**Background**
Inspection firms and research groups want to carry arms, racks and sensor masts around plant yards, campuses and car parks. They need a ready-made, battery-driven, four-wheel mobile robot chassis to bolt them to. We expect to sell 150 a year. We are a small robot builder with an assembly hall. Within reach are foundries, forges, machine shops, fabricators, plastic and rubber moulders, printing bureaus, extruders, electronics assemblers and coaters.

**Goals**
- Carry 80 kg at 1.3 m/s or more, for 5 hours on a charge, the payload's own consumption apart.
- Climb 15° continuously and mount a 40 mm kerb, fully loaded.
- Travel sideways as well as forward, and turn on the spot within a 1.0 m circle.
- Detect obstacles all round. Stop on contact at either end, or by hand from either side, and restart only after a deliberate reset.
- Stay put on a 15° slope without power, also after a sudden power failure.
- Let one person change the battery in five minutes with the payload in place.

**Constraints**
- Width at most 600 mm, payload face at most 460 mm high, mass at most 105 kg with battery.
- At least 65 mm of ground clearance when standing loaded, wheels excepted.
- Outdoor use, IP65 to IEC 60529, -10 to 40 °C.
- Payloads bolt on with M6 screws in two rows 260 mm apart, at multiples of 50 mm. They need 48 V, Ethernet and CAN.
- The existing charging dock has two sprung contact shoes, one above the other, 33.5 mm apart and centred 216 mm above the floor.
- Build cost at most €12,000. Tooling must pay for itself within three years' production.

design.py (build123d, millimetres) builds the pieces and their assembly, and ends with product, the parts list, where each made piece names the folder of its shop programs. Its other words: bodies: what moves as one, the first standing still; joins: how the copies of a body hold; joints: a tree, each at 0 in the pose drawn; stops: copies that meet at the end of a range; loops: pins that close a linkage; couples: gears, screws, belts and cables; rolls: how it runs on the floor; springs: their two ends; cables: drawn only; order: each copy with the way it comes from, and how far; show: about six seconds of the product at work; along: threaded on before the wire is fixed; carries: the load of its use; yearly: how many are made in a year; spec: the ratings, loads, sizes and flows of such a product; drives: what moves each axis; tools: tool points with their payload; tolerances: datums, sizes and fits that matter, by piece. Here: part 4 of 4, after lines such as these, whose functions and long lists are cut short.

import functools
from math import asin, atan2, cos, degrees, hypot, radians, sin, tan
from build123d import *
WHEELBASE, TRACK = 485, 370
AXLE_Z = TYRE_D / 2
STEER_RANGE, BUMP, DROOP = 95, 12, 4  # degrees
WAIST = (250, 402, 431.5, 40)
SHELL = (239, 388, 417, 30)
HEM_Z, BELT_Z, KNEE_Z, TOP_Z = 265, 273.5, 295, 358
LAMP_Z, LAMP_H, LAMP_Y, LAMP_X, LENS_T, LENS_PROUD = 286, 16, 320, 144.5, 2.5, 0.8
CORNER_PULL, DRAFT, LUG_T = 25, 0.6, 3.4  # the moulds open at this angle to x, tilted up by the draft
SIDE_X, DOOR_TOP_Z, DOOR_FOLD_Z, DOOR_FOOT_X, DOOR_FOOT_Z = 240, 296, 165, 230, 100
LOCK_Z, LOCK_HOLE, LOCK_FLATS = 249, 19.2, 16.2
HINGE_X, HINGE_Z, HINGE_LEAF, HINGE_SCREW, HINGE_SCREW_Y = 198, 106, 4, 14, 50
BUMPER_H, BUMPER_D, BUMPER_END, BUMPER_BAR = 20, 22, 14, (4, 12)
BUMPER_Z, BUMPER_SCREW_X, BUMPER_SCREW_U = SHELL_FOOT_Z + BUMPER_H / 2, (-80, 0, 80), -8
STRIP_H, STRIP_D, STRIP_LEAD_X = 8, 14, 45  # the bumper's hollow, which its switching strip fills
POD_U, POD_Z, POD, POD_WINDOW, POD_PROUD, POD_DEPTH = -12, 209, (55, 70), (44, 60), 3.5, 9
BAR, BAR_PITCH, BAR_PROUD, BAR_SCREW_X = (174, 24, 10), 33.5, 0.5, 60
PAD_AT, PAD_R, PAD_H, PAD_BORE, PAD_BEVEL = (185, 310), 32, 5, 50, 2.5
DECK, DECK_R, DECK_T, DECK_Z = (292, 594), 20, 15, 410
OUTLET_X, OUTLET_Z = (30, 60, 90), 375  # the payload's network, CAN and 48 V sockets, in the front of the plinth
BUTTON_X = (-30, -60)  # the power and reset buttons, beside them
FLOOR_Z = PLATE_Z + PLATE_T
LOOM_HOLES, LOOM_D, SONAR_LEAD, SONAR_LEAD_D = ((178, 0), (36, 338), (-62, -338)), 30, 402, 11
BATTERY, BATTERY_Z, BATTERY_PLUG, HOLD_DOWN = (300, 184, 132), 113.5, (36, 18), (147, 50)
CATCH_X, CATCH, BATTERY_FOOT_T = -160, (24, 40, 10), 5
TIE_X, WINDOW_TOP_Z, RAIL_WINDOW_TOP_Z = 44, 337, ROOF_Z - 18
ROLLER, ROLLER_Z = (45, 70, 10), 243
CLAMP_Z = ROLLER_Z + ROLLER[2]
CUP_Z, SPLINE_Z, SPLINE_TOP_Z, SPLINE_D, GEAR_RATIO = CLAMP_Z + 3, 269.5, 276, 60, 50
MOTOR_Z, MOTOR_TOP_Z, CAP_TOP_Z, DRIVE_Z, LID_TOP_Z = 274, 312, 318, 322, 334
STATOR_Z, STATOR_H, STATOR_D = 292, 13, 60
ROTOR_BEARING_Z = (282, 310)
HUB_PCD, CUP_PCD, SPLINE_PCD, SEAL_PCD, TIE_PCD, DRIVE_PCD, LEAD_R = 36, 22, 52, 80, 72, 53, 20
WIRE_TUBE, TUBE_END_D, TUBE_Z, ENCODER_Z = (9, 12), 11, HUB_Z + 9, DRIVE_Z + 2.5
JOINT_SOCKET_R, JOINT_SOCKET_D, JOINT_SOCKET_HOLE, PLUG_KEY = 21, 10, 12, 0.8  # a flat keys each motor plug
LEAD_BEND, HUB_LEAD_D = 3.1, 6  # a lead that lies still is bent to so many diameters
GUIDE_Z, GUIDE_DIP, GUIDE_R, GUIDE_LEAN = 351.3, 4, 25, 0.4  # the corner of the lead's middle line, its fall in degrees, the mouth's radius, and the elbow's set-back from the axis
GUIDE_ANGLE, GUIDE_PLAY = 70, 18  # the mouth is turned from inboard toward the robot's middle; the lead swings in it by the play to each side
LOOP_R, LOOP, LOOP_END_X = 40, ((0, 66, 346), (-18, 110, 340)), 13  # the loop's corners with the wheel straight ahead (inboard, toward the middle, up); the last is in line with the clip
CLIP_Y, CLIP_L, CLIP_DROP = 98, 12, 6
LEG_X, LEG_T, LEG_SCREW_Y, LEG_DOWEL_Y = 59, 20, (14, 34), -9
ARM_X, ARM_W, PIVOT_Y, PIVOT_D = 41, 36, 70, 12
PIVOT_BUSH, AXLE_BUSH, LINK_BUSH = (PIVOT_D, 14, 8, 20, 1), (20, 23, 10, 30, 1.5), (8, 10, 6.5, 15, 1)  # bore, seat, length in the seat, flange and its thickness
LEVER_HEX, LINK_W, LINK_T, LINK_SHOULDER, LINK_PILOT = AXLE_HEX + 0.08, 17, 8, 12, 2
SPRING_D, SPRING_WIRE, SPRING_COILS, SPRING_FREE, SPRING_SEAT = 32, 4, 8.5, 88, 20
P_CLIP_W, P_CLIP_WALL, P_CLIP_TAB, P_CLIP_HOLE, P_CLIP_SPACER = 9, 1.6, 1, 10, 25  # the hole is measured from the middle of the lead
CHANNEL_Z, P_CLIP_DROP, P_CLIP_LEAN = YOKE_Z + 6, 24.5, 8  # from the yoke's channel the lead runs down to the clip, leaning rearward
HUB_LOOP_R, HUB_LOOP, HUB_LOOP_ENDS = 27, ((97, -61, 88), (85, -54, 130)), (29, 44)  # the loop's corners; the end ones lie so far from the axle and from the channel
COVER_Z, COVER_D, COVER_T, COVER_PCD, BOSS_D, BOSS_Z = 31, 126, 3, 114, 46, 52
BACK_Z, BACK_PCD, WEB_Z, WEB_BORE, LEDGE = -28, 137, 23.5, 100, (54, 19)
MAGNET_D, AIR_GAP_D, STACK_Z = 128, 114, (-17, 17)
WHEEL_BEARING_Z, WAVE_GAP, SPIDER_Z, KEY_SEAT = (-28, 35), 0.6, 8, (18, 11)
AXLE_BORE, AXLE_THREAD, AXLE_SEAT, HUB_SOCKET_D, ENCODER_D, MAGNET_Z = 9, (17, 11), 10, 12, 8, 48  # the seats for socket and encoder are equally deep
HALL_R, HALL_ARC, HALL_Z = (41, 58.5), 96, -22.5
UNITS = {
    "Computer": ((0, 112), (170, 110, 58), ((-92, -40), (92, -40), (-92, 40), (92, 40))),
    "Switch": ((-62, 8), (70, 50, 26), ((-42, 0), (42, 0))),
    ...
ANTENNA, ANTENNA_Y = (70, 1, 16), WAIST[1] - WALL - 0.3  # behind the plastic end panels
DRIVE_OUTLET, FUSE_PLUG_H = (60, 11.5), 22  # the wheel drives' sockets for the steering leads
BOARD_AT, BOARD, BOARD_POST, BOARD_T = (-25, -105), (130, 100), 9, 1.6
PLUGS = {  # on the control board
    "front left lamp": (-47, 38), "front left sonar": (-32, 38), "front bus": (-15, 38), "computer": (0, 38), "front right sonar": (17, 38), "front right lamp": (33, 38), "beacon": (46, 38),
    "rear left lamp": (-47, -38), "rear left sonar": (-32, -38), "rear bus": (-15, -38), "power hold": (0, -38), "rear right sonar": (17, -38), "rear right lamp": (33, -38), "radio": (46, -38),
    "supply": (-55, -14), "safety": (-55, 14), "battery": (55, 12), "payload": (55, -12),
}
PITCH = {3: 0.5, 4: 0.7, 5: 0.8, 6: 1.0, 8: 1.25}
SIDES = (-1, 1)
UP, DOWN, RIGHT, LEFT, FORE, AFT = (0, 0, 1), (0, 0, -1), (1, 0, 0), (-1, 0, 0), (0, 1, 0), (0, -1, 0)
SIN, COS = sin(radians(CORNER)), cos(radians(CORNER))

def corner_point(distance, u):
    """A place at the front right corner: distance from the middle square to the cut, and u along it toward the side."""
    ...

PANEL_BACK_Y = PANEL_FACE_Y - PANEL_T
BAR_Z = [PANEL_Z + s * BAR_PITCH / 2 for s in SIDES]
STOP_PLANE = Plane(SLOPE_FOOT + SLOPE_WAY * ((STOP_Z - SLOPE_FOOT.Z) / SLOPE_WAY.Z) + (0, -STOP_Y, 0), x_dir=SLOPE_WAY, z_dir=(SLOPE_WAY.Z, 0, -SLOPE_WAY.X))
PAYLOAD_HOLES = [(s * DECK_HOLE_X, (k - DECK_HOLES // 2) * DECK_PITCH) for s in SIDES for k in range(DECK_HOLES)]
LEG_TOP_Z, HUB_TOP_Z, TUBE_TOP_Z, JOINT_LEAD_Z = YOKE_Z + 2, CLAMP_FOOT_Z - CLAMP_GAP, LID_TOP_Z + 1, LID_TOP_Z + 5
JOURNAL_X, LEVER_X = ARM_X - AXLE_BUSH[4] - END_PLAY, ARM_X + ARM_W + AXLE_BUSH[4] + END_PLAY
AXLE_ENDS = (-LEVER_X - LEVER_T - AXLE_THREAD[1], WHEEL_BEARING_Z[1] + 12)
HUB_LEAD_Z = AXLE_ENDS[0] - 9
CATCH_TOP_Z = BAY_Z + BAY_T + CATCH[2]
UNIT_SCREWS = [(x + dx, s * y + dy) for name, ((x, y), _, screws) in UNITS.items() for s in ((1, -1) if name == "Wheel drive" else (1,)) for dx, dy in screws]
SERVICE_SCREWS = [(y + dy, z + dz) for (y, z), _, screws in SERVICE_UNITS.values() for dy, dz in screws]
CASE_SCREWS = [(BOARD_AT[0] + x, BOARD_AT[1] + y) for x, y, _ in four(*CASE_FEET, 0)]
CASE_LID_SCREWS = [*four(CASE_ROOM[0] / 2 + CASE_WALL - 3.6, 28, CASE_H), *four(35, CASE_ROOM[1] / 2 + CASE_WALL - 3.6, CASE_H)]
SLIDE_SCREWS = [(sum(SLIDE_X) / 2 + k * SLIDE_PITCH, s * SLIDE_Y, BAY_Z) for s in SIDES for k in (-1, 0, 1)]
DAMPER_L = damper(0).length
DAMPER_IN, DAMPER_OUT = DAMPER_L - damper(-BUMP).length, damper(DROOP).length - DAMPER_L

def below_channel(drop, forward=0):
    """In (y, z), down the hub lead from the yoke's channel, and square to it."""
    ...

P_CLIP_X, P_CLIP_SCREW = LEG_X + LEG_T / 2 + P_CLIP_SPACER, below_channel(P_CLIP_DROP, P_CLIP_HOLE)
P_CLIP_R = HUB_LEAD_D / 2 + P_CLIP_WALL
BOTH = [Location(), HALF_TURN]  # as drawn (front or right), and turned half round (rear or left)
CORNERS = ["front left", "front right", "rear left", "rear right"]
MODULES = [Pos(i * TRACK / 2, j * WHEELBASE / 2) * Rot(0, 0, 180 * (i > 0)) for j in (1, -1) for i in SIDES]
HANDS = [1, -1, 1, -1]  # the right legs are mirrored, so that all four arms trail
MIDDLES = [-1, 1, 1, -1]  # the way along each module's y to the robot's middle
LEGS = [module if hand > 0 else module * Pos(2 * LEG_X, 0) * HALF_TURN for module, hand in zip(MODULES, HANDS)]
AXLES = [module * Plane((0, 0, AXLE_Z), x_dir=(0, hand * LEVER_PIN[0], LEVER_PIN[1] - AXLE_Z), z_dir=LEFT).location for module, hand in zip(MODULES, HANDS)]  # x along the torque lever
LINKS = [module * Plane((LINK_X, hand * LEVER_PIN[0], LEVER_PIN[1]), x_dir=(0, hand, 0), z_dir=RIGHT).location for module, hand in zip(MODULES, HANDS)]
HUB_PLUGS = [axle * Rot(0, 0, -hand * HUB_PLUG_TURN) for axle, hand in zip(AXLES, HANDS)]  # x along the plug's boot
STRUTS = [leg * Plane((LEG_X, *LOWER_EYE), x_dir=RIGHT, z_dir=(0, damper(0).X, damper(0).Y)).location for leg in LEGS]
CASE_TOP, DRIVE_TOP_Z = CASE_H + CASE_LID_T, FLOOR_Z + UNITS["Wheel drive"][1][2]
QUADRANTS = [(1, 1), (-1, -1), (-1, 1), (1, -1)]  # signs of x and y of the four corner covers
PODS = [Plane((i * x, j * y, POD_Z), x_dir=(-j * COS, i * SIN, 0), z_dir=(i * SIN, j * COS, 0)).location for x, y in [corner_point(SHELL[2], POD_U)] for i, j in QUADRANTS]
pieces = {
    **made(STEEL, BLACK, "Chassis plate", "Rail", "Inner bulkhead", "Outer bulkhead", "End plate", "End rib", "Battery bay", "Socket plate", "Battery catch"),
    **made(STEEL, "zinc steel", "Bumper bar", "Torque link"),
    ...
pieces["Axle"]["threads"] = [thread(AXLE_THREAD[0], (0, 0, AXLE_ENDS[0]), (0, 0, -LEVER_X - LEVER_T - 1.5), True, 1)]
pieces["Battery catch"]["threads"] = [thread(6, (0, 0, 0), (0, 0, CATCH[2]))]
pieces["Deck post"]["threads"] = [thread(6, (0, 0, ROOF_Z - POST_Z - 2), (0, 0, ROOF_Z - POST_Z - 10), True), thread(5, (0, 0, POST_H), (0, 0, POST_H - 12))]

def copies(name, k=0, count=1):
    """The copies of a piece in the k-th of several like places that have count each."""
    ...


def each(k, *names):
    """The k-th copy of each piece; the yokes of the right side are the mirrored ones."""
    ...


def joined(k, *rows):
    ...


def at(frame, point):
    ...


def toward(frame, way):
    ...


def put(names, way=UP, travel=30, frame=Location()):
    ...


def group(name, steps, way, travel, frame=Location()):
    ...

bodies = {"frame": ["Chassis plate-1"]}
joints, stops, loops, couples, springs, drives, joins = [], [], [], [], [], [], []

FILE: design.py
for k, (corner, module, leg, strut, link) in enumerate(zip(CORNERS, MODULES, LEGS, STRUTS, LINKS)):
    across = toward(leg, RIGHT)
    bodies |= {
        f"{corner} leg": [*each(k, "Output hub", "Output bearing inner ring", "Wire tube", "Lead guide", "Tube plug", "Clamp ring", "Flexspline", "Output encoder ring", "Yoke", "Leg", "Link screw", "Link nut", "P-clip spacer", "P-clip", "P-clip screw"), *copies("Flexspline screw", k, 6), *copies("Yoke screw", k, 4), *copies("Dowel", k, 2), *copies("Leg screw", k, 2), *copies("Pivot bush", k, 2), *each(2 * k + 1, "Damper screw", "Damper nut")],
        f"{corner} rotor": [*each(k, "Rotor shaft", "Steering rotor", "Wave generator", "Motor encoder ring"), *copies("Rotor bearing inner ring", k, 2)],
        f"{corner} arm": [*each(k, "Arm", "Pivot pin"), *copies("Axle bush", k, 2), *each(2 * k, "Damper screw", "Damper nut")],
        f"{corner} axle": [*each(k, "Axle", "Key", "Torque lever", "Lever screw", "Axle nut", "Hub socket", "Hub plug", "Wheel encoder", "Hub stator", "Hub winding", "Hall board", "Winding thermistor", "Wave washer", "Back bearing inner ring", "Cover bearing inner ring"), *copies("Hall latch", k, 3)],
        f"{corner} link": [*each(k, "Torque link"), *copies("Link bush", k, 2)],
        f"{corner} wheel": [*each(k, "Rim", "Hub rotor", "Tyre", "Wheel cover", "Encoder magnet", "Cover O-ring", "Back cover", "Back O-ring", "Axle seal", "Back bearing outer ring", "Cover bearing outer ring"), *copies("Wheel screw", k, 6), *copies("Back cover screw", k, 6)],
        f"{corner} damper": [*each(k, "Damper body", "Spring"), *copies("Spring collar", k, 2)],
        f"{corner} damper rod": each(k, "Damper rod"),
    }
    joints += [
        {"name": f"{corner} steering", "type": "hinge", "on": "frame", "moves": f"{corner} leg", "at": at(module, (0, 0, ROLLER_Z + ROLLER[2] / 2)), "axis": UP, "range": [-STEER_RANGE, STEER_RANGE]},  # the controller's range; the stop screws stand beyond it
        {"name": f"{corner} rotor", "type": "hinge", "on": "frame", "moves": f"{corner} rotor", "at": at(module, (0, 0, STATOR_Z)), "axis": UP},
        {"name": f"{corner} suspension", "type": "hinge", "on": f"{corner} leg", "moves": f"{corner} arm", "at": at(leg, (LEG_X, PIVOT_Y, AXLE_Z)), "axis": across, "range": [-BUMP, DROOP]},
        {"name": f"{corner} axle", "type": "hinge", "on": f"{corner} arm", "moves": f"{corner} axle", "at": at(leg, (LEG_X, 0, AXLE_Z)), "axis": across, "range": [-DROOP, BUMP]},
        {"name": f"{corner} link", "type": "hinge", "on": f"{corner} leg", "moves": f"{corner} link", "at": at(link, (PIVOT_Y, 0, LINK_T / 2)), "axis": across, "range": [-BUMP, DROOP]},
        {"name": f"{corner} wheel", "type": "hinge", "on": f"{corner} axle", "moves": f"{corner} wheel", "at": at(module, (0, 0, AXLE_Z)), "axis": LEFT},
        {"name": f"{corner} damper swing", "type": "hinge", "on": f"{corner} arm", "moves": f"{corner} damper", "at": at(strut, (0, 0, 0)), "axis": across},
        {"name": f"{corner} damper stroke", "type": "slide", "on": f"{corner} damper", "moves": f"{corner} damper rod", "at": at(strut, (0, 0, 60)), "axis": toward(strut, UP), "range": [-DAMPER_IN, DAMPER_OUT]},
    ]
    loops += [{"between": [f"{corner} damper rod", f"{corner} leg"], "at": at(strut, (0, 0, DAMPER_L)), "axis": across}]
    loops += [{"between": [f"{corner} link", f"{corner} axle"], "at": at(link, (0, 0, LINK_T / 2)), "axis": across}]
    stops += [{"joint": f"{corner} {joint}", "at": s * end, "between": each(k, "Damper rod", "Damper body")} for joint, s in (("suspension", 1), ("link", 1), ("axle", -1)) for end in (-BUMP, DROOP)]
    springs += [{"copy": f"Spring-{k + 1}", "from": [f"{corner} damper", at(strut, (0, 0, SPRING_SEAT))], "to": [f"{corner} damper rod", at(strut, (0, 0, DAMPER_L - SPRING_SEAT))]}]
    couples += [{"follows": f"{corner} rotor", "drive": f"{corner} steering", "ratio": -GEAR_RATIO, "between": each(k, "Wave generator", "Flexspline"), "unit": True}]
    drives += [
        {"joint": f"{corner} steering", "by": each(k, "Steering stator", "Steering rotor"), "rated": 21, "peak": 44, "speed": 180, "brake": False},
        {"joint": f"{corner} wheel", "by": each(k, "Hub stator", "Hub rotor"), "rated": 16, "peak": 40, "speed": 860, "brake": False},
    ]
    # Glue between metals on a round seat is retaining compound; the lead guide is set to its angle with a gauge, and epoxied. Seals, plugs, bushes and bearings are drawn at their nominal sizes, without the oversize that grips
    joins += joined(
        k,
        ("Wire tube", "Output hub", "press"), ("Lead guide", "Wire tube", "glue"), ("Tube plug", "Wire tube", "press"), ("Lead bush", "Motor cap", "glue"), ("Output encoder ring", "Wire tube", "glue"), ("Steering seal", "Seal ring", "press"),
        ("Wave generator", "Rotor shaft", "press"), ("Steering rotor", "Rotor shaft", "glue"), ("Motor encoder ring", "Rotor shaft", "glue"), ("Steering stator", "Motor housing", "glue"),
        ("Tube seal", "Joint lid", "press"), ("Socket seal", "Joint lid", "press"), ("Steering plug", "Steering drive", "press"),
        ("Pivot pin", "Arm", "press"), ("Hub stator", "Axle", "press"), ("Hub rotor", "Rim", "glue"), ("Axle seal", "Back cover", "press"), ("Back bearing outer ring", "Back cover", "press"), ("Cover bearing outer ring", "Wheel cover", "press"),
        ("Hub socket", "Axle", "glue"), ("Hub plug", "Hub socket", "press"), ("Wheel encoder", "Axle", "glue"), ("Encoder magnet", "Wheel cover", "glue"),
    )
    # The tyre is stretched over the rim until its beads drop into the grooves, and bonded with polyurethane tyre adhesive; it is drawn as stretched
    joins += joined(k, ("Tyre", "Rim", "glue"))
    # The latches are epoxied into the stator's notches and clock their board; the thermistor is bedded in thermal epoxy between two coils
    joins += [[latch, f"Hub stator-{k + 1}", "glue"] for latch in copies("Hall latch", k, 3)] + joined(k, ("Hall board", "Hub winding", "glue"), ("Winding thermistor", "Hall board", "glue"))
    # anaerobic flange sealant, which keeps water out and grease in; the screws hold these joints
    joins += joined(k, ("Seal ring", "Steering housing", "glue"), ("Motor housing", "Steering housing", "glue"), ("Motor cap", "Motor housing", "glue"))
    joins += [[ring, f"Rotor shaft-{k + 1}", "press"] for ring in copies("Rotor bearing inner ring", k, 2)]
    joins += [[f"Rotor bearing outer ring-{2 * k + 2}", f"Motor cap-{k + 1}", "glue"]]  # the upper bearing locates the rotor
    joins += [[pin, seat, "press"] for pin, seat in zip(copies("Dowel", k, 2), each(k, "Output hub", "Leg"))]
    joins += [[bush, f"{seat}-{k + 1}", "press"] for name, seat in (("Pivot bush", "Leg"), ("Axle bush", "Arm"), ("Link bush", "Torque link")) for bush in copies(name, k, 2)]

for k, (side, turn) in enumerate(zip(("right", "left"), BOTH)):
    bodies |= {
        f"{side} door": [*each(k, "Door", "Hinge door leaf", "Lock barrel", "Lock nut"), *copies("Door screw", k, 2), *copies("Door buffer", k, 2)],
        f"{side} lock": each(k, "Lock core", "Lock cam", "Cam screw"),
    }
    joints += [
        {"name": f"{side} door", "type": "hinge", "on": "frame", "moves": f"{side} door", "at": at(turn, (HINGE_X, 0, HINGE_Z)), "axis": toward(turn, FORE), "range": [0, 90], "after": {f"{side} lock": 90}, "holds_by": each(k, "Hinge fixed leaf", "Hinge door leaf")},
        {"name": f"{side} lock", "type": "hinge", "on": f"{side} door", "moves": f"{side} lock", "at": at(turn, (SIDE_X, 0, LOCK_Z)), "axis": toward(turn, RIGHT), "range": [0, 90], "holds_by": each(k, "Lock barrel", "Lock core")},
    ]
    # MIG stitch welds
    joins += [[plate, "Chassis plate-1", "weld"] for plate in each(k, "Rail", "Inner bulkhead", "Outer bulkhead", "End plate")]
    joins += [[f"Rail-{k + 1}", plate, "weld"] for name in ("Inner bulkhead", "Outer bulkhead") for plate in copies(name, 0, 2)]
    joins += joined(k, ("End rib", "End plate", "weld"))
    joins += [[nut, f"Rail-{2 - k}", "press"] for nut in copies("Clinch nut", k, 3)]  # self-clinching
    joins += [[tie, plate, "clamp"] for n, plate in enumerate(each(k, "Inner bulkhead", "Outer bulkhead")) for tie in copies("Cable tie", 2 * k + n, 2)]
    joins += [[clip, f"Rail-{k + 1}", "clamp"] for clip in copies("Lead clip", k, 2)]
    joins += [[buffer, f"Door-{k + 1}", "glue"] for buffer in copies("Door buffer", k, 2)]
    joins += joined(k, ("Bumper", "Bumper bar", "glue"), ("Bumper switch", "Bumper bar", "glue"), ("Bumper lead bush", "End plate", "glue"), ("Antenna", "End panel", "glue"))
    joins += joined(k, ("Lidar seal", "Lidar", "glue"), ("Corner pad", "Top cover", "glue")) + [[f"Lidar pad-{k + 1}", f"Top cover-{2 - k}", "glue"]]

bodies |= {"battery": ["Battery-1"], "battery screw": ["Battery screw-1"]}
OPEN, UNSCREWED = {"left lock": 90, "left door": 90}, 13 * 360
joints += [
    {"name": "battery", "type": "slide", "on": "frame", "moves": "battery", "at": [0, 0, BATTERY_Z], "axis": LEFT, "range": [0, 400], "comes_out": True, "after": OPEN | {"battery screw": UNSCREWED}},
    {"name": "battery screw", "type": "screw", "on": "frame", "moves": "battery screw", "at": [CATCH_X, 0, CATCH_TOP_Z], "axis": UP, "pitch": PITCH[6], "range": [0, UNSCREWED], "comes_out": True, "after": OPEN},
]
FENDERS = [*copies("Corner cover", 0, 2), *copies("Mirrored corner cover", 0, 2)]
joins += [["Battery bay-1", "Chassis plate-1", "weld"], ["Socket plate-1", "Battery bay-1", "weld"], ["Battery catch-1", "Battery bay-1", "weld"]]
joins += [["Plinth foot-1", "Plinth-1", "weld"], ["Plinth gasket-1", "Plinth foot-1", "glue"]]  # welded all round
joins += [[f"Lamp lens-{k + 1}", other, "glue"] for k, cover in enumerate(FENDERS) for other in (cover, f"LED strip-{k + 1}")]
joins += [[f"Sensor pod-{k + 1}", f"End shell-{1 + (j < 0)}", "glue"] for k, (_, j) in enumerate(QUADRANTS)]
joins += [["Beacon-1", "Corner pad-1", "glue"], ["Beacon dome-1", "Beacon-1", "glue"], ["Blanking cap-1", "Corner pad-2", "glue"], ["Deck gasket-1", "Deck-1", "glue"]]


def module_steps(k):
    """One steering joint with its leg and wheel, built on the bench and raised into the frame."""
    corner, module, side, strut = CORNERS[k], MODULES[k], LEGS[k], STRUTS[k]

    def step(way, travel, *names, count=1, index=k, frame=module):
        return put([copy for n in range(count) for copy in each(index * count + n, *names)], way, travel, frame)

    def first(*names):
        return {"put": each(k, *names)}

    rotor_bearing = ("Rotor bearing inner ring", "Rotor bearing outer ring")
    output = [first("Output hub"), step(DOWN, 15, "Dowel", index=2 * k), step(UP, 30, "Wire tube"), step(DOWN, 30, "Tube plug"), step(UP, 100, "Output bearing inner ring", "Output bearing outer ring"), step(UP, 90, "Clamp ring"), step(UP, 90, "Flexspline"), step(UP, 80, "Flexspline screw", count=6)]
    rotor = [first("Rotor shaft"), step(UP, 40, "Steering rotor"), step(DOWN, 25, *rotor_bearing, index=2 * k), step(UP, 20, *rotor_bearing, index=2 * k + 1)]
    motor = [first("Motor housing"), step(UP, 40, "Steering stator"), *group(f"{corner} rotor", rotor, UP, 60), step(DOWN, 25, "Wave generator"), step(UP, 25, "Motor cap"), step(UP, 15, "Lead bush"), step(UP, 15, "Motor encoder ring"), step(UP, 15, "Steering drive"), step(UP, 15, "Drive screw", count=3)]
    strut_steps = [first("Damper body", "Damper rod"), step(DOWN, 130, "Spring", frame=strut), *[step(DOWN, 35, "Spring collar", index=2 * k + n, frame=strut) for n in range(2)]]
    arm = [first("Arm"), *[step(way, 15, "Axle bush", index=2 * k + n, frame=side) for n, way in enumerate((LEFT, RIGHT))]]
    link = [first("Torque link"), step(LEFT, 15, "Link bush", count=2), step(RIGHT, 15, "Torque lever"), step(LEFT, 30, "Lever screw")]
    leg = [first("Leg"), step(LEFT, 15, "Pivot bush", index=2 * k, frame=side), step(RIGHT, 15, "Pivot bush", index=2 * k + 1, frame=side), step(UP, 15, "Dowel", index=2 * k + 1), step(UP, 25, "Yoke"), step(UP, 30, "Leg screw", count=2)]
    leg += [*group(f"{corner} arm", arm, DOWN, 50), step(RIGHT, 45, "Pivot pin")]
    leg += [*group(f"{corner} coil-over", strut_steps, AFT, 50, side), step(RIGHT, 40, "Damper screw", count=2), step(LEFT, 15, "Damper nut", count=2), *group(f"{corner} link", link, RIGHT, 30, module), step(RIGHT, 50, "Link screw"), step(LEFT, 15, "Link nut")]
    stator = [first("Axle"), step(RIGHT, 15, "Key", frame=AXLES[k]), step(LEFT, 80, "Hub stator", "Hub winding"), step(RIGHT, 15, "Hall latch", count=3), step(RIGHT, 15, "Winding thermistor"), step(RIGHT, 10, "Hall board")]
    stator += [step(LEFT, 20, "Wheel encoder"), step(RIGHT, 20, "Hub socket"), step(LEFT, 20, "Wave washer")]
    cover = [first("Wheel cover"), step(RIGHT, 30, "Encoder magnet"), step(RIGHT, 30, "Cover bearing inner ring", "Cover bearing outer ring"), step(RIGHT, 15, "Cover O-ring")]
    back = [first("Back cover"), step(LEFT, 25, "Back bearing inner ring", "Back bearing outer ring"), step(RIGHT, 15, "Axle seal"), step(LEFT, 15, "Back O-ring")]
    wheel = [first("Rim"), step(LEFT, 70, "Tyre"), step(RIGHT, 60, "Hub rotor"), *group(f"{corner} wheel cover", cover, LEFT, 20, module), step(LEFT, 20, "Wheel screw", count=6)]
    wheel += [*group(f"{corner} stator", stator, RIGHT, 90, module), *group(f"{corner} back cover", back, RIGHT, 90, module), step(RIGHT, 20, "Back cover screw", count=6)]
    steps = [first("Steering housing"), step(DOWN, 20, "Stop screw", count=2), *group(f"{corner} output", output, DOWN, 110), *group(f"{corner} seal ring", [first("Seal ring"), step(DOWN, 15, "Steering seal")], DOWN, 25), step(DOWN, 20, "Seal ring screw", count=6)]
    steps += [step(UP, 70, "Circular spline"), step(UP, 25, "Spline screw", count=6), *group(f"{corner} motor", motor, UP, 75), step(UP, 15, "Output encoder ring"), step(UP, 25, "Lid O-ring")]
    steps += [*group(f"{corner} lid", [first("Joint lid"), step(UP, 10, "Tube seal"), step(UP, 10, "Socket seal")], UP, 25), step(UP, 65, "Tie screw", count=4), step(UP, 30, "Lead guide")]
    steps += [*group(f"{corner} leg", leg, DOWN, 40), step(DOWN, 30, "Yoke screw", count=4), *group(f"{corner} wheel", wheel, LEFT, 130, module), step(RIGHT, 20, "Axle nut"), step(RIGHT, 20, "Hub plug")]
    steps += [step(RIGHT, 15, "P-clip spacer"), step(RIGHT, 15, "P-clip"), step(RIGHT, 45, "P-clip screw")]
    return [*group(f"{corner} module", steps, DOWN, 260), step(UP, 100, "Module screw", count=4), step(UP, 30, "Steering plug")]


def end_steps(k):
    """The black shell of one end with its pods and bumper."""
    turn, name = BOTH[k], ("front", "rear")[k]
    steps = [{"put": each(k, "End shell")}]
    for n, (i, j) in enumerate(QUADRANTS):
        if (j < 0) == k:
            steps += [put(each(n, "Sensor pod"), UP, 20, PODS[n]), put(each(n, "Ultrasonic sensor"), DOWN, 25, PODS[n]), put(copies("Sensor screw", n, 2), DOWN, 20, PODS[n])]
    steps += group(f"{name} bumper", [{"put": each(k, "Bumper bar")}, put(each(k, "Bumper switch"), FORE, 60, turn), put(each(k, "Bumper"), FORE, 60, turn)], FORE, 60, turn)
    steps += [put([screw], (-s * SIN, -COS, 0), 15, turn) for s, screw in zip(SIDES, copies("Bumper end screw", k, 2))]
    fixing = [put(copies("Shell screw", 2 * k + n, 2), (s, 0, 0), 15, turn) for n, s in enumerate(SIDES)]
    return [*group(f"{name} shell", steps, FORE, 280, turn), *fixing, put(copies("Bumper screw", k, 3), AFT, 20, turn), put(each(k, "Bumper lead bush"), AFT, 15, turn)]


def side_steps(k):
    """The sloping panel with its stop button, and the door below it."""
    turn, name = BOTH[k], ("right", "left")[k]
    stop = turn * STOP_PLANE.location
    panel = [{"put": each(k, "Side panel")}, put(each(k, "Stop guard"), UP, 15, stop), put(each(k, "Emergency stop button"), UP, 45, stop), put(each(k, "Stop contact block"), DOWN, 25, stop)]
    door = [{"put": each(k, "Door")}, put(each(k, "Lock barrel", "Lock core"), RIGHT, 30, turn), *[put(each(k, part), LEFT, 30, turn) for part in ("Lock nut", "Lock cam", "Cam screw")]]
    door += [put(copies("Door buffer", k, 2), LEFT, 25, turn)]
    return panel, door


# The frame is powder coated after its last weld, and each lead is threaded as its joint or unit goes in
order = [{"put": ["Chassis plate-1"]}, put(copies("Inner bulkhead", 0, 2)), put(copies("Outer bulkhead", 0, 2)), put(["Battery bay-1"], DOWN), put(["Socket plate-1"], RIGHT, 90), put(["Battery catch-1"], LEFT, 90)]
order += [step for k in range(2) for step in group(f"rail {k + 1}", [{"put": each(k, "Rail")}, put(copies("Clinch nut", 1 - k, 3), DOWN, 110)], UP, 110)]
order += [step for k, turn in enumerate(BOTH) for step in group(f"end plate {k + 1}", [{"put": each(k, "End plate")}, put(each(k, "End rib"), AFT, 40, turn)], FORE, 60, turn)]
order += [put(copies("Hold-down screw", 0, 2), UP, 110), put(copies("Loom grommet", 0, 3), UP, 15), put(copies("Sonar grommet", 0, 4), UP, 15)]
order += [{"put": copies("Cable tie", n, 2), "path": [[0, 0, -10], toward(turn, (0, 30, 0))]} for k, turn in enumerate(BOTH) for n in (2 * k, 2 * k + 1)]
order += [{"put": copies("Lead clip", k, 2), "path": [[0, 0, -10], toward(turn, (-30, 0, 0))]} for k, turn in enumerate(BOTH)]
order += [put(each(k, "Hinge fixed leaf", "Hinge door leaf"), RIGHT, 70, turn) for k, turn in enumerate(BOTH)]
order += [put(copies("Battery rail", 0, 2), LEFT, 400), put([*copies("Hinge screw", 0, 4), *copies("Rail screw", 0, len(SLIDE_SCREWS))], DOWN, 20)]
order += [put(each(0, "Battery socket", "Main fuse", "Main switch", "Charge socket"), RIGHT, 80), put([*copies("Socket screw", 0, 2), *copies("Service screw", 0, len(SERVICE_SCREWS))], RIGHT, 80)]
order += group("charge panel", [{"put": ["Charge panel-1"]}, put(copies("Charging bar", 0, 2), AFT, 15), put(copies("Terminal sleeve", 0, 4), FORE, 15), put(copies("Terminal screw", 0, 4), FORE, 20)], FORE, 40)
order += group("camera panel", [{"put": ["Camera panel-1"]}, put(["Stereo camera-1", "Depth camera-1"], AFT, 25), put(copies("Camera screw", 0, 4), AFT, 15)], AFT, 40)
order += [put(copies("Panel screw", k, 4), AFT, 60, turn) for k, turn in enumerate(BOTH)]
order += [step for k in range(4) for step in module_steps(k)]
order += [put([*each(0, "Computer", "Ethernet switch", "Inertial unit", "Converter", "Safety relay", "Contactor", "Distribution block", "Charge relay", "Charge diode", "Brake chopper", "Radio receiver", "Board case"), *copies("Wheel drive", 0, 2)], UP, 110)]
order += [put(copies("Unit screw", 0, len(UNIT_SCREWS + CASE_SCREWS)), UP, 110), put(copies("Steering fuse", 0, 4), UP, 80), put(["Control board-1"], UP, 110), put(copies("Board screw", 0, 6), UP, 110), put(["Case O-ring-1"], UP, 80)]

order += group("case lid", [{"put": ["Case lid-1"]}, put(copies("Case grommet", 0, len(PLUGS)), UP, 15)], UP, 80)
order += [put(copies("Case screw", 0, len(CASE_LID_SCREWS)), UP, 80), *end_steps(0), *end_steps(1)]
for k in range(2):
    order += group(f"lidar {k + 1}", [{"put": each(k, "Lidar bracket")}, put(each(k, "Lidar", "Lidar window"), UP, 10), put(copies("Lidar screw", k, 4), DOWN, 15), put(each(k, "Lidar seal"), UP, 45)], UP, 50)
order += [put(copies("Bracket screw", 0, 4), UP, 15)]
for k, (cover, (i, j)) in enumerate(zip(FENDERS, QUADRANTS)):
    out, back = ((s * i * cos(radians(CORNER_PULL)), s * j * sin(radians(CORNER_PULL)), 0) for s in (1, -1))
    lamp = group(f"lamp {k + 1}", [{"put": each(k, "Lamp lens")}, put(each(k, "LED strip"), back, 15)], out, 40)
    order += group(f"corner {k + 1}", [{"put": [cover]}, *lamp], out, 130)
for k, turn in enumerate(BOTH):
    order += group(f"end panel {k + 1}", [{"put": each(k, "End panel")}, put(each(k, "Antenna"), AFT, 15, turn)], UP, 110)
order += [put(copies("Cover screw", 0, 12), UP, 15), *[put(copies("Hem screw", k, 2), FORE, 25, turn) for k, turn in enumerate(BOTH)]]
for k, turn in enumerate(BOTH):
    panel, door = side_steps(k)
    order += [*group(f"side panel {k + 1}", panel, RIGHT, 120, turn), put(copies("Sill screw", k, 2), RIGHT, 25, turn)]
    order += [put(["Battery-1"], LEFT, 420), {"put": ["Battery screw-1"], "path": [[0, 0, 15], [-100, 0, 0]]}] * k
    order += [{"group": f"door {k + 1}", "steps": door}, {"put": [f"@door {k + 1}"], "path": [[0, 0, -8.5], toward(turn, (80, 0, 0))]}, put(copies("Door screw", k, 2), DOWN, 15)]
for k, insert in enumerate((["Beacon-1", "Beacon dome-1"], ["Blanking cap-1"])):
    order += group(f"top cover {k + 1}", [{"put": each(k, "Top cover")}, put([f"Corner pad-{k + 1}", f"Lidar pad-{2 - k}"], UP, 10), put(insert, UP, 25)], UP, 40)
order += [put(copies("Hatch", 0, 2), UP, 15), put(copies("Hatch screw", 0, 4), UP, 15)]
plinth = [{"put": ["Plinth-1"]}, put(["Plinth foot-1"], DOWN, 10), put(["Plinth gasket-1"], DOWN, 10), put([*copies("Payload socket", 0, 3), "Power button-1", "Reset button-1"], FORE, 25), put(copies("Socket nut", 0, 5), AFT, 25)]
order += [*group("plinth", plinth, UP, 30), put(copies("Deck post", 0, 6), UP, 55)]
order += [*group("deck", [{"put": ["Deck-1"]}, put(["Deck gasket-1"], DOWN, 10), put(copies("Blanking screw", 0, len(PAYLOAD_HOLES)), UP, 15)], UP, 20), put(copies("Deck screw", 0, 6), UP, 30)]


def lead(d, finish, *way, frame=Location()):
    """A cable through the corners of its way, as (x, y, z) or (x, y, z, bend radius); a name among the corners is the body that carries those after it."""
    body, marks, through = "frame", [], []
    for item in way:
        if isinstance(item, str):
            body = item
        else:
            marks.append((body, Vector(*item[:3]), item[3] if len(item) > 3 else LEAD_BEND * d))
    runs = [(b - a).normalized() for (_, a, _), (_, b, _) in zip(marks, marks[1:])]
    for (body, corner, radius), before, after in zip(marks, [runs[0], *runs], [*runs, runs[-1]]):
        setback = radius * tan(radians(before.get_angle(after) / 2))
        ends = [(corner - before * setback, before), (corner + after * setback, after)] if setback > 0.01 else [(corner, after)]
        through += [[body, at(frame, point), toward(frame, run)] for point, run in ends]
    return {"d": d, "finish": finish, "through": through}


def looped(moving, fixed):
    """One cable of two stretches, between which it bends as the joint turns."""
    return moving | {"through": moving["through"] + fixed["through"]}


def on(name, dx, dy, z=None):
    """A terminal of a unit on the chassis plate: on its top, or at the height z."""
    (x, y), (_, _, height), _ = UNITS[name]
    return x + dx, y + dy, z or FLOOR_Z + height


def plug(name, z):
    """From a plug of the control board straight up through its grommet to the height z."""
    x, y = BOARD_AT[0] + PLUGS[name][0], BOARD_AT[1] + PLUGS[name][1]
    return (x, y, FLOOR_Z + BOARD_POST + BOARD_T), (x, y, z)


def down(terminal, z):
    return (*terminal[:2], z), terminal


RED, DULL, GREY, BLUE, YELLOW, ORANGE = "#b82018 plastic", "black rubber", "#8c9094 plastic", "#2858b0 plastic", "#e0b010 plastic", "#e07010 plastic"
LANE_Z = 327  # the signal looms run above the power cables
STOP_ENDS = [at(turn * STOP_PLANE.location, (0, 0, depth)) for turn in BOTH for depth in (-38, -58)]

# Rails
#   48 V battery: LiFePO4 24 Ah, 60 A through the main fuse and the main switch; 10 mm2 as far as the distribution block, on both sides of the contactor. Its BMS reports on the CAN bus.
#   48 V drives: from the contactor, 100 A, to the distribution block, and on branch fuses of 40 A to the two wheel drives; 6 mm2.
#   48 V steering: from the wheel drives' through sockets, each lead on the 7.5 A fuse in its plug; 0.75 mm2.
#   48 V brake: the chopper, on a branch fuse of 25 A behind the contactor, takes up to 17 A above 56 V, when the battery is full, cold or cut off; 2.5 mm2.
#   48 V charge: two bars, 20 A, through the charge relay, the blocking diode and a branch fuse of 25 A; 4 mm2. The dock feeds the relay's coil, so a flat battery charges and the bars are dead off the dock.
#     A hand charger of 10 A goes into the fused socket behind the right door.
#   48 V payload: from the distribution block, on a branch fuse of 10 A, to its socket in the plinth; 1.5 mm2. The other two sockets carry Ethernet and CAN.
#   24 V: from the converter, 10 A, on a branch fuse of 10 A ahead of the contactor: computer 1.7 A, switch and lidars 0.7 A, safety relay and contactor coil 0.3 A, control board 0.7 A.
#   5 V, 1 A and 3.3 V, 0.3 A: made on the control board. Cameras and the inertial unit take 5 V from the computer's USB ports.
# Loads
#   Hub motors, 15 A rated and 38 A peak a phase: a channel of the wheel drive of their axle. The hub lead is fine-stranded cores in a polyurethane sleeve: three phases, the Hall latches, the thermistor and the encoder.
#     It is rated for twisting by 360 degrees a metre and for flexing at 4 diameters, and is plugged into the axle's end, so that a wheel comes off with its one nut.
#     From the plug a free loop of 168 beside the coil-over takes up the suspension's stroke, and ends in the P-clip, which holds the lead clear of the shell and the sensor pods.
#     It turns with the leg as far as the lead guide; from the guide's mouth a free service loop of 180 takes up the steering by bending, and ends in the lead clip.
#   Steering motors, 7 A peak: the ring drive under the joint's lid, which also reads both encoder rings.
#     It parks by steering all four wheels into an X, in which they can't roll and need no current: at every stop, switch-off or low battery, before the drives lose their supply.
#   Stop buttons (two NC channels each) and bumper switches: to the safety relay. It trips the wheel drives' quick-stop inputs at once, and the control board crosses the wheels when they stand;
#     1.5 s later the relay drops the contactor, which cuts all six drives. Only the reset button closes it again, and only if its feedback contact has opened.
#   Power button: one pole starts the converter, the other goes to the computer's ignition input. The control board holds the converter on until the wheels are parked and the computer is down.
#   Lamps, beacon and power hold: low-side outputs of the control board. Ultrasonic sensors: its trigger and echo pins. Radio receiver: its serial input. By radio too, the robot drives only while the computer reports both lidars clear.
#   Lidars: Ethernet and 24 V from the switch. Antennas: coaxial leads. Cameras and inertial unit: USB on the computer, which talks to the control board on the CAN bus.
#   The CAN bus is terminated on the control board and in the computer.
# The switch takes angle plugs on its top, the computer straight ones, 15 across and 45 long. A lead is drawn as one line for all its cores, without these plugs or its lugs
cables = [
    # battery, fuse, switch and contactor
    lead(7, RED, (173, -8, 167), (173, -8, 130), (173, -70, 130), (173, -70, 155)),
    lead(7, RED, (167, -81, 205), (167, -81, 232), (167, 56, 232), (167, 56, 205)),
    lead(7, RED, (184, 45, 199), (184, 4, 199), (184, 4, 290), on("Contactor", 6, -22, 290)),
    lead(7, RED, on("Contactor", -22, 9, 285), (100, 79, 285), (100, 0, 270), on("Bus block", 8, 55, 270)),
    lead(7, DULL, (177, -7, 193), (177, -7, 287), (143, -52, 287), on("Bus block", 15, 48, 287)),
    lead(7, RED, on("Contactor", -22, -9, 279), (132, 61, 279), (132, -80, 279), on("Bus block", 15, 20, 279)),
    lead(4, GREY, *plug("battery", 305), (55, -22, 305), (145, -22, 305), (174, 6, 305), (174, 6, 193)),
    # drives and brake chopper
    lead(8, ORANGE, on("Bus block", 6, 40), (98, -60, 318), (98, 110, 318), (98, 165, 281), (98, 205, 281), on("Wheel drive", 68, -26, 281)),
    lead(8, ORANGE, on("Bus block", 6, -55, 281), (98, -205, 281), (68, -205, 281)),
    lead(5, ORANGE, on("Bus block", 15, -25, 280), on("Brake chopper", -23, -25, 280)),
    lead(4, GREY, *plug("front bus", LANE_Z), (-30, 0, LANE_Z), *down(on("Wheel drive", -30, -30), LANE_Z)),
    lead(4, GREY, *plug("rear bus", 305), *down((-40, -201, DRIVE_TOP_Z), 305)),
    # 24 V, and the power button
    lead(5, DULL, *down(on("Bus block", -9, -5), 312)[::-1], *down(on("Converter", 20, -25), 312)),
    lead(5, DULL, *plug("supply", 312), *down(on("Converter", 20, -39), 312)),
    lead(5, DULL, on("Converter", 31, 30, 290), (-104, -50, 290), (-104, 20, 309), (-104, 80, 309), on("Computer", -85, -32, 309)),
    lead(4, DULL, on("Converter", 31, 44, 281), (-70, -36, 281), on("Switch", -8, -25, 274)),
    lead(4, DULL, on("Converter", -10, 65, 285), on("Safety relay", -10, -37.5, 285)),
    lead(3, GREY, *plug("power hold", 319), (-45, -152, 319), (-140, -152, 319), *down(on("Converter", 20, -58), 319)),
    lead(3, GREY, (BUTTON_X[0] + 2, DECK[1] / 2 - 16, OUTLET_Z), (BUTTON_X[0] + 2, 215, OUTLET_Z), (-70, 150, OUTLET_Z), (-70, 0, OUTLET_Z), (-100, -60, 326), *down(on("Converter", 20, 20), 326)),
    lead(3, GREY, (BUTTON_X[0] - 2, DECK[1] / 2 - 16, OUTLET_Z), (BUTTON_X[0] - 2, 240, OUTLET_Z), (-70, 228, 340), (-70, 222, 308), on("Computer", -70, 55, 308)),
    # stop circuit
    lead(4, YELLOW, *STOP_ENDS[:2], (140, -110, 310), (140, -30, 311), (20, -30, 311), (-90, -30, 316), (-174, -30, 316), *down(on("Safety relay", 0, -25), 316)),
    lead(4, YELLOW, *STOP_ENDS[2:], (-170, 104, 294), on("Safety relay", 4, 37.5, 294)),
    lead(4, YELLOW, on("Safety relay", 22.5, -14, 294), (120, 40, 294), (140, 55, 300), on("Contactor", -22, -15, 300)),
    lead(3, YELLOW, *plug("safety", 303), (-132, -91, 303), (-132, 26, 298), on("Safety relay", 22.5, -28, 298)),
    lead(3, YELLOW, (BUTTON_X[1], DECK[1] / 2 - 16, OUTLET_Z), (BUTTON_X[1], 240, OUTLET_Z), (-100, 150, OUTLET_Z), (-100, 70, 325), *down(on("Safety relay", 10, 16), 325)),
    lead(3, YELLOW, on("Safety relay", 22.5, 6, 284), (-104, 60, 284), (-104, 205, 284), on("Wheel drive", -68, -26, 284)),
    lead(3, YELLOW, on("Safety relay", 22.5, -21, 278), (-112, 33, 278), (-112, -20, 274), (-108, -160, 284), (-101, -180, 284), (-101, -205, 284), (-68, -205, 284)),
    lead(3, YELLOW, (STRIP_LEAD_X, SHELL[1] + BUMPER_BAR[0], BUMPER_Z), (STRIP_LEAD_X, 360, BUMPER_Z), (30, 332, BUMPER_Z), (30, 332, 292), (-100, 314, 292), (-100, 125, 292), (-160, 125, 292), on("Safety relay", 14, 37.5, 292)),
    lead(3, YELLOW, (-STRIP_LEAD_X, -SHELL[1] - BUMPER_BAR[0], BUMPER_Z), (-STRIP_LEAD_X, -360, BUMPER_Z), (-68, -332, BUMPER_Z), (-68, -332, 294), (-100, -310, 294), (-100, -175, 294), (-111, -150, 298), (-111, 48, 299), on("Safety relay", 22.5, -6, 299)),
    # charging
    lead(5, RED, (-BAR_SCREW_X, 2 - PANEL_BACK_Y, BAR_Z[1]), (-60, -343, BAR_Z[1]), (-60, -343, 278), on("Charge relay", -22, -8, 278)),
    lead(5, DULL, (-BAR_SCREW_X, 2 - PANEL_BACK_Y, BAR_Z[0]), (-60, -333, BAR_Z[0]), (-60, -333, 305), *down(on("Charge relay", -10, 2), 305)),
    lead(7, ORANGE, on("Charge relay", 22, 0, 278), on("Charge diode", -18, 5, 278)),
    lead(7, ORANGE, on("Charge diode", 0, 22, 281), (85, -280, 281), (85, -245, 308), (85, -175, 308), (85, -150, 316), *down(on("Bus block", -7, -20), 316)),
    lead(5, ORANGE, (173, 8, 138), (173, 8, 167)),
    # the payload's sockets
    lead(5, BLUE, on("Switch", 4, 12), on("Switch", 4, 12, 366), (OUTLET_X[0], 200, OUTLET_Z), (OUTLET_X[0], DECK[1] / 2 - 16, OUTLET_Z)),
    lead(4, GREY, *plug("payload", OUTLET_Z), (OUTLET_X[1], 200, OUTLET_Z), (OUTLET_X[1], DECK[1] / 2 - 16, OUTLET_Z)),
    lead(6, ORANGE, on("Bus block", 2, 10), on("Bus block", 2, 10, OUTLET_Z), (OUTLET_X[2], DECK[1] / 2 - 16, OUTLET_Z)),
    # computer, sensors and radio
    lead(4, GREY, *plug("computer", 303), (17, -10, 303), on("Computer", 17, -55, 303)),
    lead(5, BLUE, *down(on("Switch", 24, -14), 301)[::-1], (-5, -6, 301), on("Computer", -5, -55, 301)),
    lead(3.5, DULL, on("Inertial unit", 0, 18, 268), on("Computer", 22, -55, 268)),
    lead(5, BLUE, (-144.5, PAD_AT[1], 339), (-92, PAD_AT[1], 339), (-92, PAD_AT[1], 301), *down(on("Switch", -30, 12), 301)),
    lead(5, BLUE, (144.5, -PAD_AT[1], 339), (74, -PAD_AT[1], 339), (74, -PAD_AT[1], 301), (74, -200, 301), (62, -160, 298), (62, -38, 298), (-30, -38, 298), *down(on("Switch", 0, -14), 298)),
    lead(4, DULL, (35, 362, 232), (35, 343, 232), (35, 343, 305), (20, 240, 305), on("Computer", 20, 55, 305)),
    lead(4, DULL, (42, 362, 200), (42, 335, 200), (42, 335, 305), on("Computer", 42, 55, 305)),
    lead(2, DULL, (-20, ANTENNA_Y - ANTENNA[1], 289), (-20, 360, 289), (-20, 340, 305), on("Computer", -20, 55, 305)),
    lead(2, DULL, (-10, ANTENNA[1] - ANTENNA_Y, 289), *down(on("Receiver", -10, 0), 289)),
    lead(3, GREY, *plug("radio", 312), *down(on("Receiver", 16, 0), 312)),
    lead(4, GREY, *plug("beacon", LANE_Z), (50, 0, LANE_Z), (50, 312, LANE_Z), (110, 312, 333), *down((*PAD_AT, TOP_Z - 8), 333)),
]
for k, (corner, module, hand, middle, axle) in enumerate(zip(CORNERS, MODULES, HANDS, MIDDLES, AXLES)):
    i, j = (-1, 1)[k % 2], (1, -1)[k // 2]
    lamp_x, sonar_x = i * 44, i * 38
    sonar = corner_point(SONAR_LEAD, POD_U)
    start_y = 0 if j > 0 else -178
    hub, leg = f"{corner} axle", f"{corner} leg"
    boot, bend = (at(module.inverse() * HUB_PLUGS[k], (r, 0, HUB_LEAD_Z)) for r in (16, HUB_LOOP_ENDS[0]))
    lead_x, (fall_y, fall_z) = P_CLIP_X + P_CLIP_TAB - P_CLIP_R, below_channel(HUB_LOOP_ENDS[1])
    slack = [boot, (*bend, HUB_LOOP_R), *[(x, hand * y, z, HUB_LOOP_R) for x, y, z in HUB_LOOP], leg, (lead_x, hand * fall_y, fall_z, HUB_LOOP_R)]
    outlet_x, socket_z = TRACK / 2 - DRIVE_OUTLET[0], AXLE_ENDS[0] + AXLE_SEAT
    mouth = at(Rot(0, 0, middle * GUIDE_ANGLE), (GUIDE_R, 0, GUIDE_Z - GUIDE_R * tan(radians(GUIDE_DIP))))
    clip_y, clip_z = middle * (WHEELBASE / 2 - CLIP_Y), RAIL_WINDOW_TOP_Z - CLIP_DROP
    loop = [*[(x, middle * y, z, LOOP_R) for x, y, z in LOOP], (LOOP_END_X, clip_y, clip_z, LOOP_R)]
    cables += [
        # from the stator's terminals, the Hall board and the encoder to the axle's socket
        lead(6, DULL, hub, (22, 0, 1), (1, 0, 1), (1, 0, socket_z), frame=axle),
        lead(2, GREY, hub, (HALL_R[0], 0, -23.3), (31.3, 0, -23.3), (31.3, 0, -6), frame=axle),
        lead(2, GREY, hub, (0, 0, AXLE_ENDS[1] - AXLE_SEAT), (0, 0, 8), (-3.3, 0, -4), (-3.3, 0, socket_z), frame=axle),
        # from the hub's plug in a slack loop up to the P-clip, under the yoke, through the hollow steering axis and its guide, and by the service loop and its clip to the drive
        looped(
            lead(HUB_LEAD_D, DULL, hub, *slack, (lead_x, 0, CHANNEL_Z), (0, 0, CHANNEL_Z), (0, 0, GUIDE_Z), mouth, frame=module),
            lead(HUB_LEAD_D, DULL, *loop, (93, clip_y, clip_z), *down((outlet_x, middle * 20, DRIVE_TOP_Z), LANE_Z), frame=module),
        ),
        lead(3, ORANGE, (-LEAD_R, 0, STATOR_Z + STATOR_H + 3.5), (-LEAD_R, 0, DRIVE_Z), frame=module),
        lead(5, DULL, (JOINT_SOCKET_R + 16, 0, JOINT_LEAD_Z), (45, 0, JOINT_LEAD_Z), (62, 0, 330), *down((outlet_x, 0, DRIVE_TOP_Z + FUSE_PLUG_H), 330), frame=module),
        lead(4, GREY, *plug(f"{corner} lamp", LANE_Z), (lamp_x, start_y, LANE_Z), (lamp_x, j * 345, LANE_Z), (i * 110, j * 360, LAMP_Z + 2.5), (i * (LAMP_X + 12), j * 368, LAMP_Z + 2.5), (i * (LAMP_X + 12), j * (WAIST[1] - LENS_T + LENS_PROUD - 1.5), LAMP_Z + 2.5)),
        lead(3, GREY, *plug(f"{corner} sonar", LANE_Z), (sonar_x, start_y, LANE_Z), (sonar_x, j * 305, LANE_Z), (sonar_x, j * 324, 316), (i * 120, j * 324, 305), *down((i * sonar[0], j * sonar[1], POD_Z + 24), 305)),
    ]

SPIN = degrees(atan2(WHEELBASE, TRACK))  # all four axles point at the middle, to turn on the spot
SPIN_SIGNS = (-1, 1, 1, -1)
PARK = SPIN - 90  # all four wheels point at the middle, and block each other


def seats(face, *rows):
    """Round seats about z, as (diameter, z, band); the shoulder at face and the first seat are the datums."""
    points = [[d / 2, 0, z] for d, z, _ in rows]
    return {"general": "ISO 2768-mK", "datums": [face, points[0]], "features": [{"at": point, "size": band, "ra": 0.8} for point, (_, _, band) in zip(points, rows)]}


def faces(*points):
    """Shoulders that set an end play or a spring's squeeze."""
    return [{"at": point, "place": 0.05} for point in points]


tolerances = {
    "Steering housing": seats([33, 0, CLAMP_Z], (ROLLER[1], ROLLER_Z + 5, "H7"), (SPLINE_D, SPLINE_Z + 2, "H7")),
    "Output hub": seats([24, 0, ROLLER_Z], (ROLLER[0], ROLLER_Z + 3, "h6"), (TUBE_END_D - 0.02, TUBE_Z + 4, "JS6")),
    "Wire tube": seats([5.8, 0, HUB_TOP_Z], (TUBE_END_D, TUBE_Z + 4, "js6")),
    "Motor housing": seats([38, 0, MOTOR_Z], (SPLINE_D + 0.006, MOTOR_Z + 1.5, "JS6"), (26.006, ROTOR_BEARING_Z[0] + 2.5, "JS6")),
    "Motor cap": seats([38, 0, MOTOR_TOP_Z], (STATOR_D + 0.02, MOTOR_TOP_Z - 1, "h6"), (26.024, ROTOR_BEARING_Z[1] + 2.5, "JS6")),
    "Rotor shaft": seats([9, 0, ROTOR_BEARING_Z[0] + 5], *[(17.01, z + 2.5, "js6") for z in ROTOR_BEARING_Z], (16.03, SPLINE_TOP_Z, "js6")),
    "Axle": seats([14, 0, WHEEL_BEARING_Z[0] + 12], (24.986, WHEEL_BEARING_Z[0] + 6, "js6"), (16.988, WHEEL_BEARING_Z[1] + 6, "js6"), (AXLE_BUSH[0] - 0.02, -LEG_X, "js7")),
    "Back cover": seats([21, 0, WHEEL_BEARING_Z[0]], (46.98, WHEEL_BEARING_Z[0] + 6, "JS7")),
    "Wheel cover": seats([55, 0, COVER_Z], (39.98, WHEEL_BEARING_Z[1] + 6, "JS7")),
    "Rim": seats([66, 0, BACK_Z], (MAGNET_D, 0, "H8")),
}
tolerances["Steering housing"]["features"][1]["position"] = 0.04  # the second set-up takes its zero from the bore of the first
tolerances["Axle"]["features"] += faces([10, 0, WHEEL_BEARING_Z[1] - WAVE_GAP], [11, 0, -JOURNAL_X])
tolerances["Back cover"]["features"] += faces([0, 70, BACK_Z])
tolerances["Wheel cover"]["features"] += faces([18, 0, WHEEL_BEARING_Z[1] + 12])
tolerances["Rim"]["features"] += faces([60, 0, COVER_Z])

product = {
    "name": "UMR four-wheel-steered outdoor mobile robot chassis",
    "yearly": 150,
    "pieces": pieces,
    "bodies": bodies,
    "joins": joins,
    "joints": joints,
    "stops": stops,
    "loops": loops,
    "couples": couples,
    "springs": springs,
    "drives": drives,
    "tools": [{"on": "Deck-1", "at": [0, 0, DECK_Z], "payload_kg": 80}],
    "carries": [{"on": ["Deck-1"], "newtons": 785}],
    "rolls": {"along": FORE, "wheels": [[f"{corner} wheel", f"Tyre-{k + 1}"] for k, corner in enumerate(CORNERS)]},
    "cables": cables,
    "order": order,
    "tolerances": tolerances,
    "show": [
        {"move": {"roll": 400}, "seconds": 1.1},
        {"move": {f"{corner} steering": s * SPIN for corner, s in zip(CORNERS, SPIN_SIGNS)}, "seconds": 0.7},
        {"move": {f"{corner} steering": 90 for corner in CORNERS}, "seconds": 0.9},
        {"move": {f"{corner} steering": -30 for corner in CORNERS}, "seconds": 0.8},
        {"move": {f"{corner} steering": 0 for corner in CORNERS}, "seconds": 0.3},
        {"light": True, "seconds": 0.3},
        {"move": {"roll": 0}, "seconds": 1.1},
        {"move": {f"{corner} steering": s * PARK for corner, s in zip(CORNERS, SPIN_SIGNS)}, "seconds": 0.8},
    ],
    # The covers shed rain, and what passes their seams drains off the chassis plate's open edge: IP65 rests on the seals of each joint, wheel, electrical unit and the board's case
    "spec": {"size": [520, 820, DECK_Z], "grams": 92000, "volts": 48, "run_hours": 5, "ip": 65, "use": "vehicle, outdoor", "celsius": [-10, 40]},
}
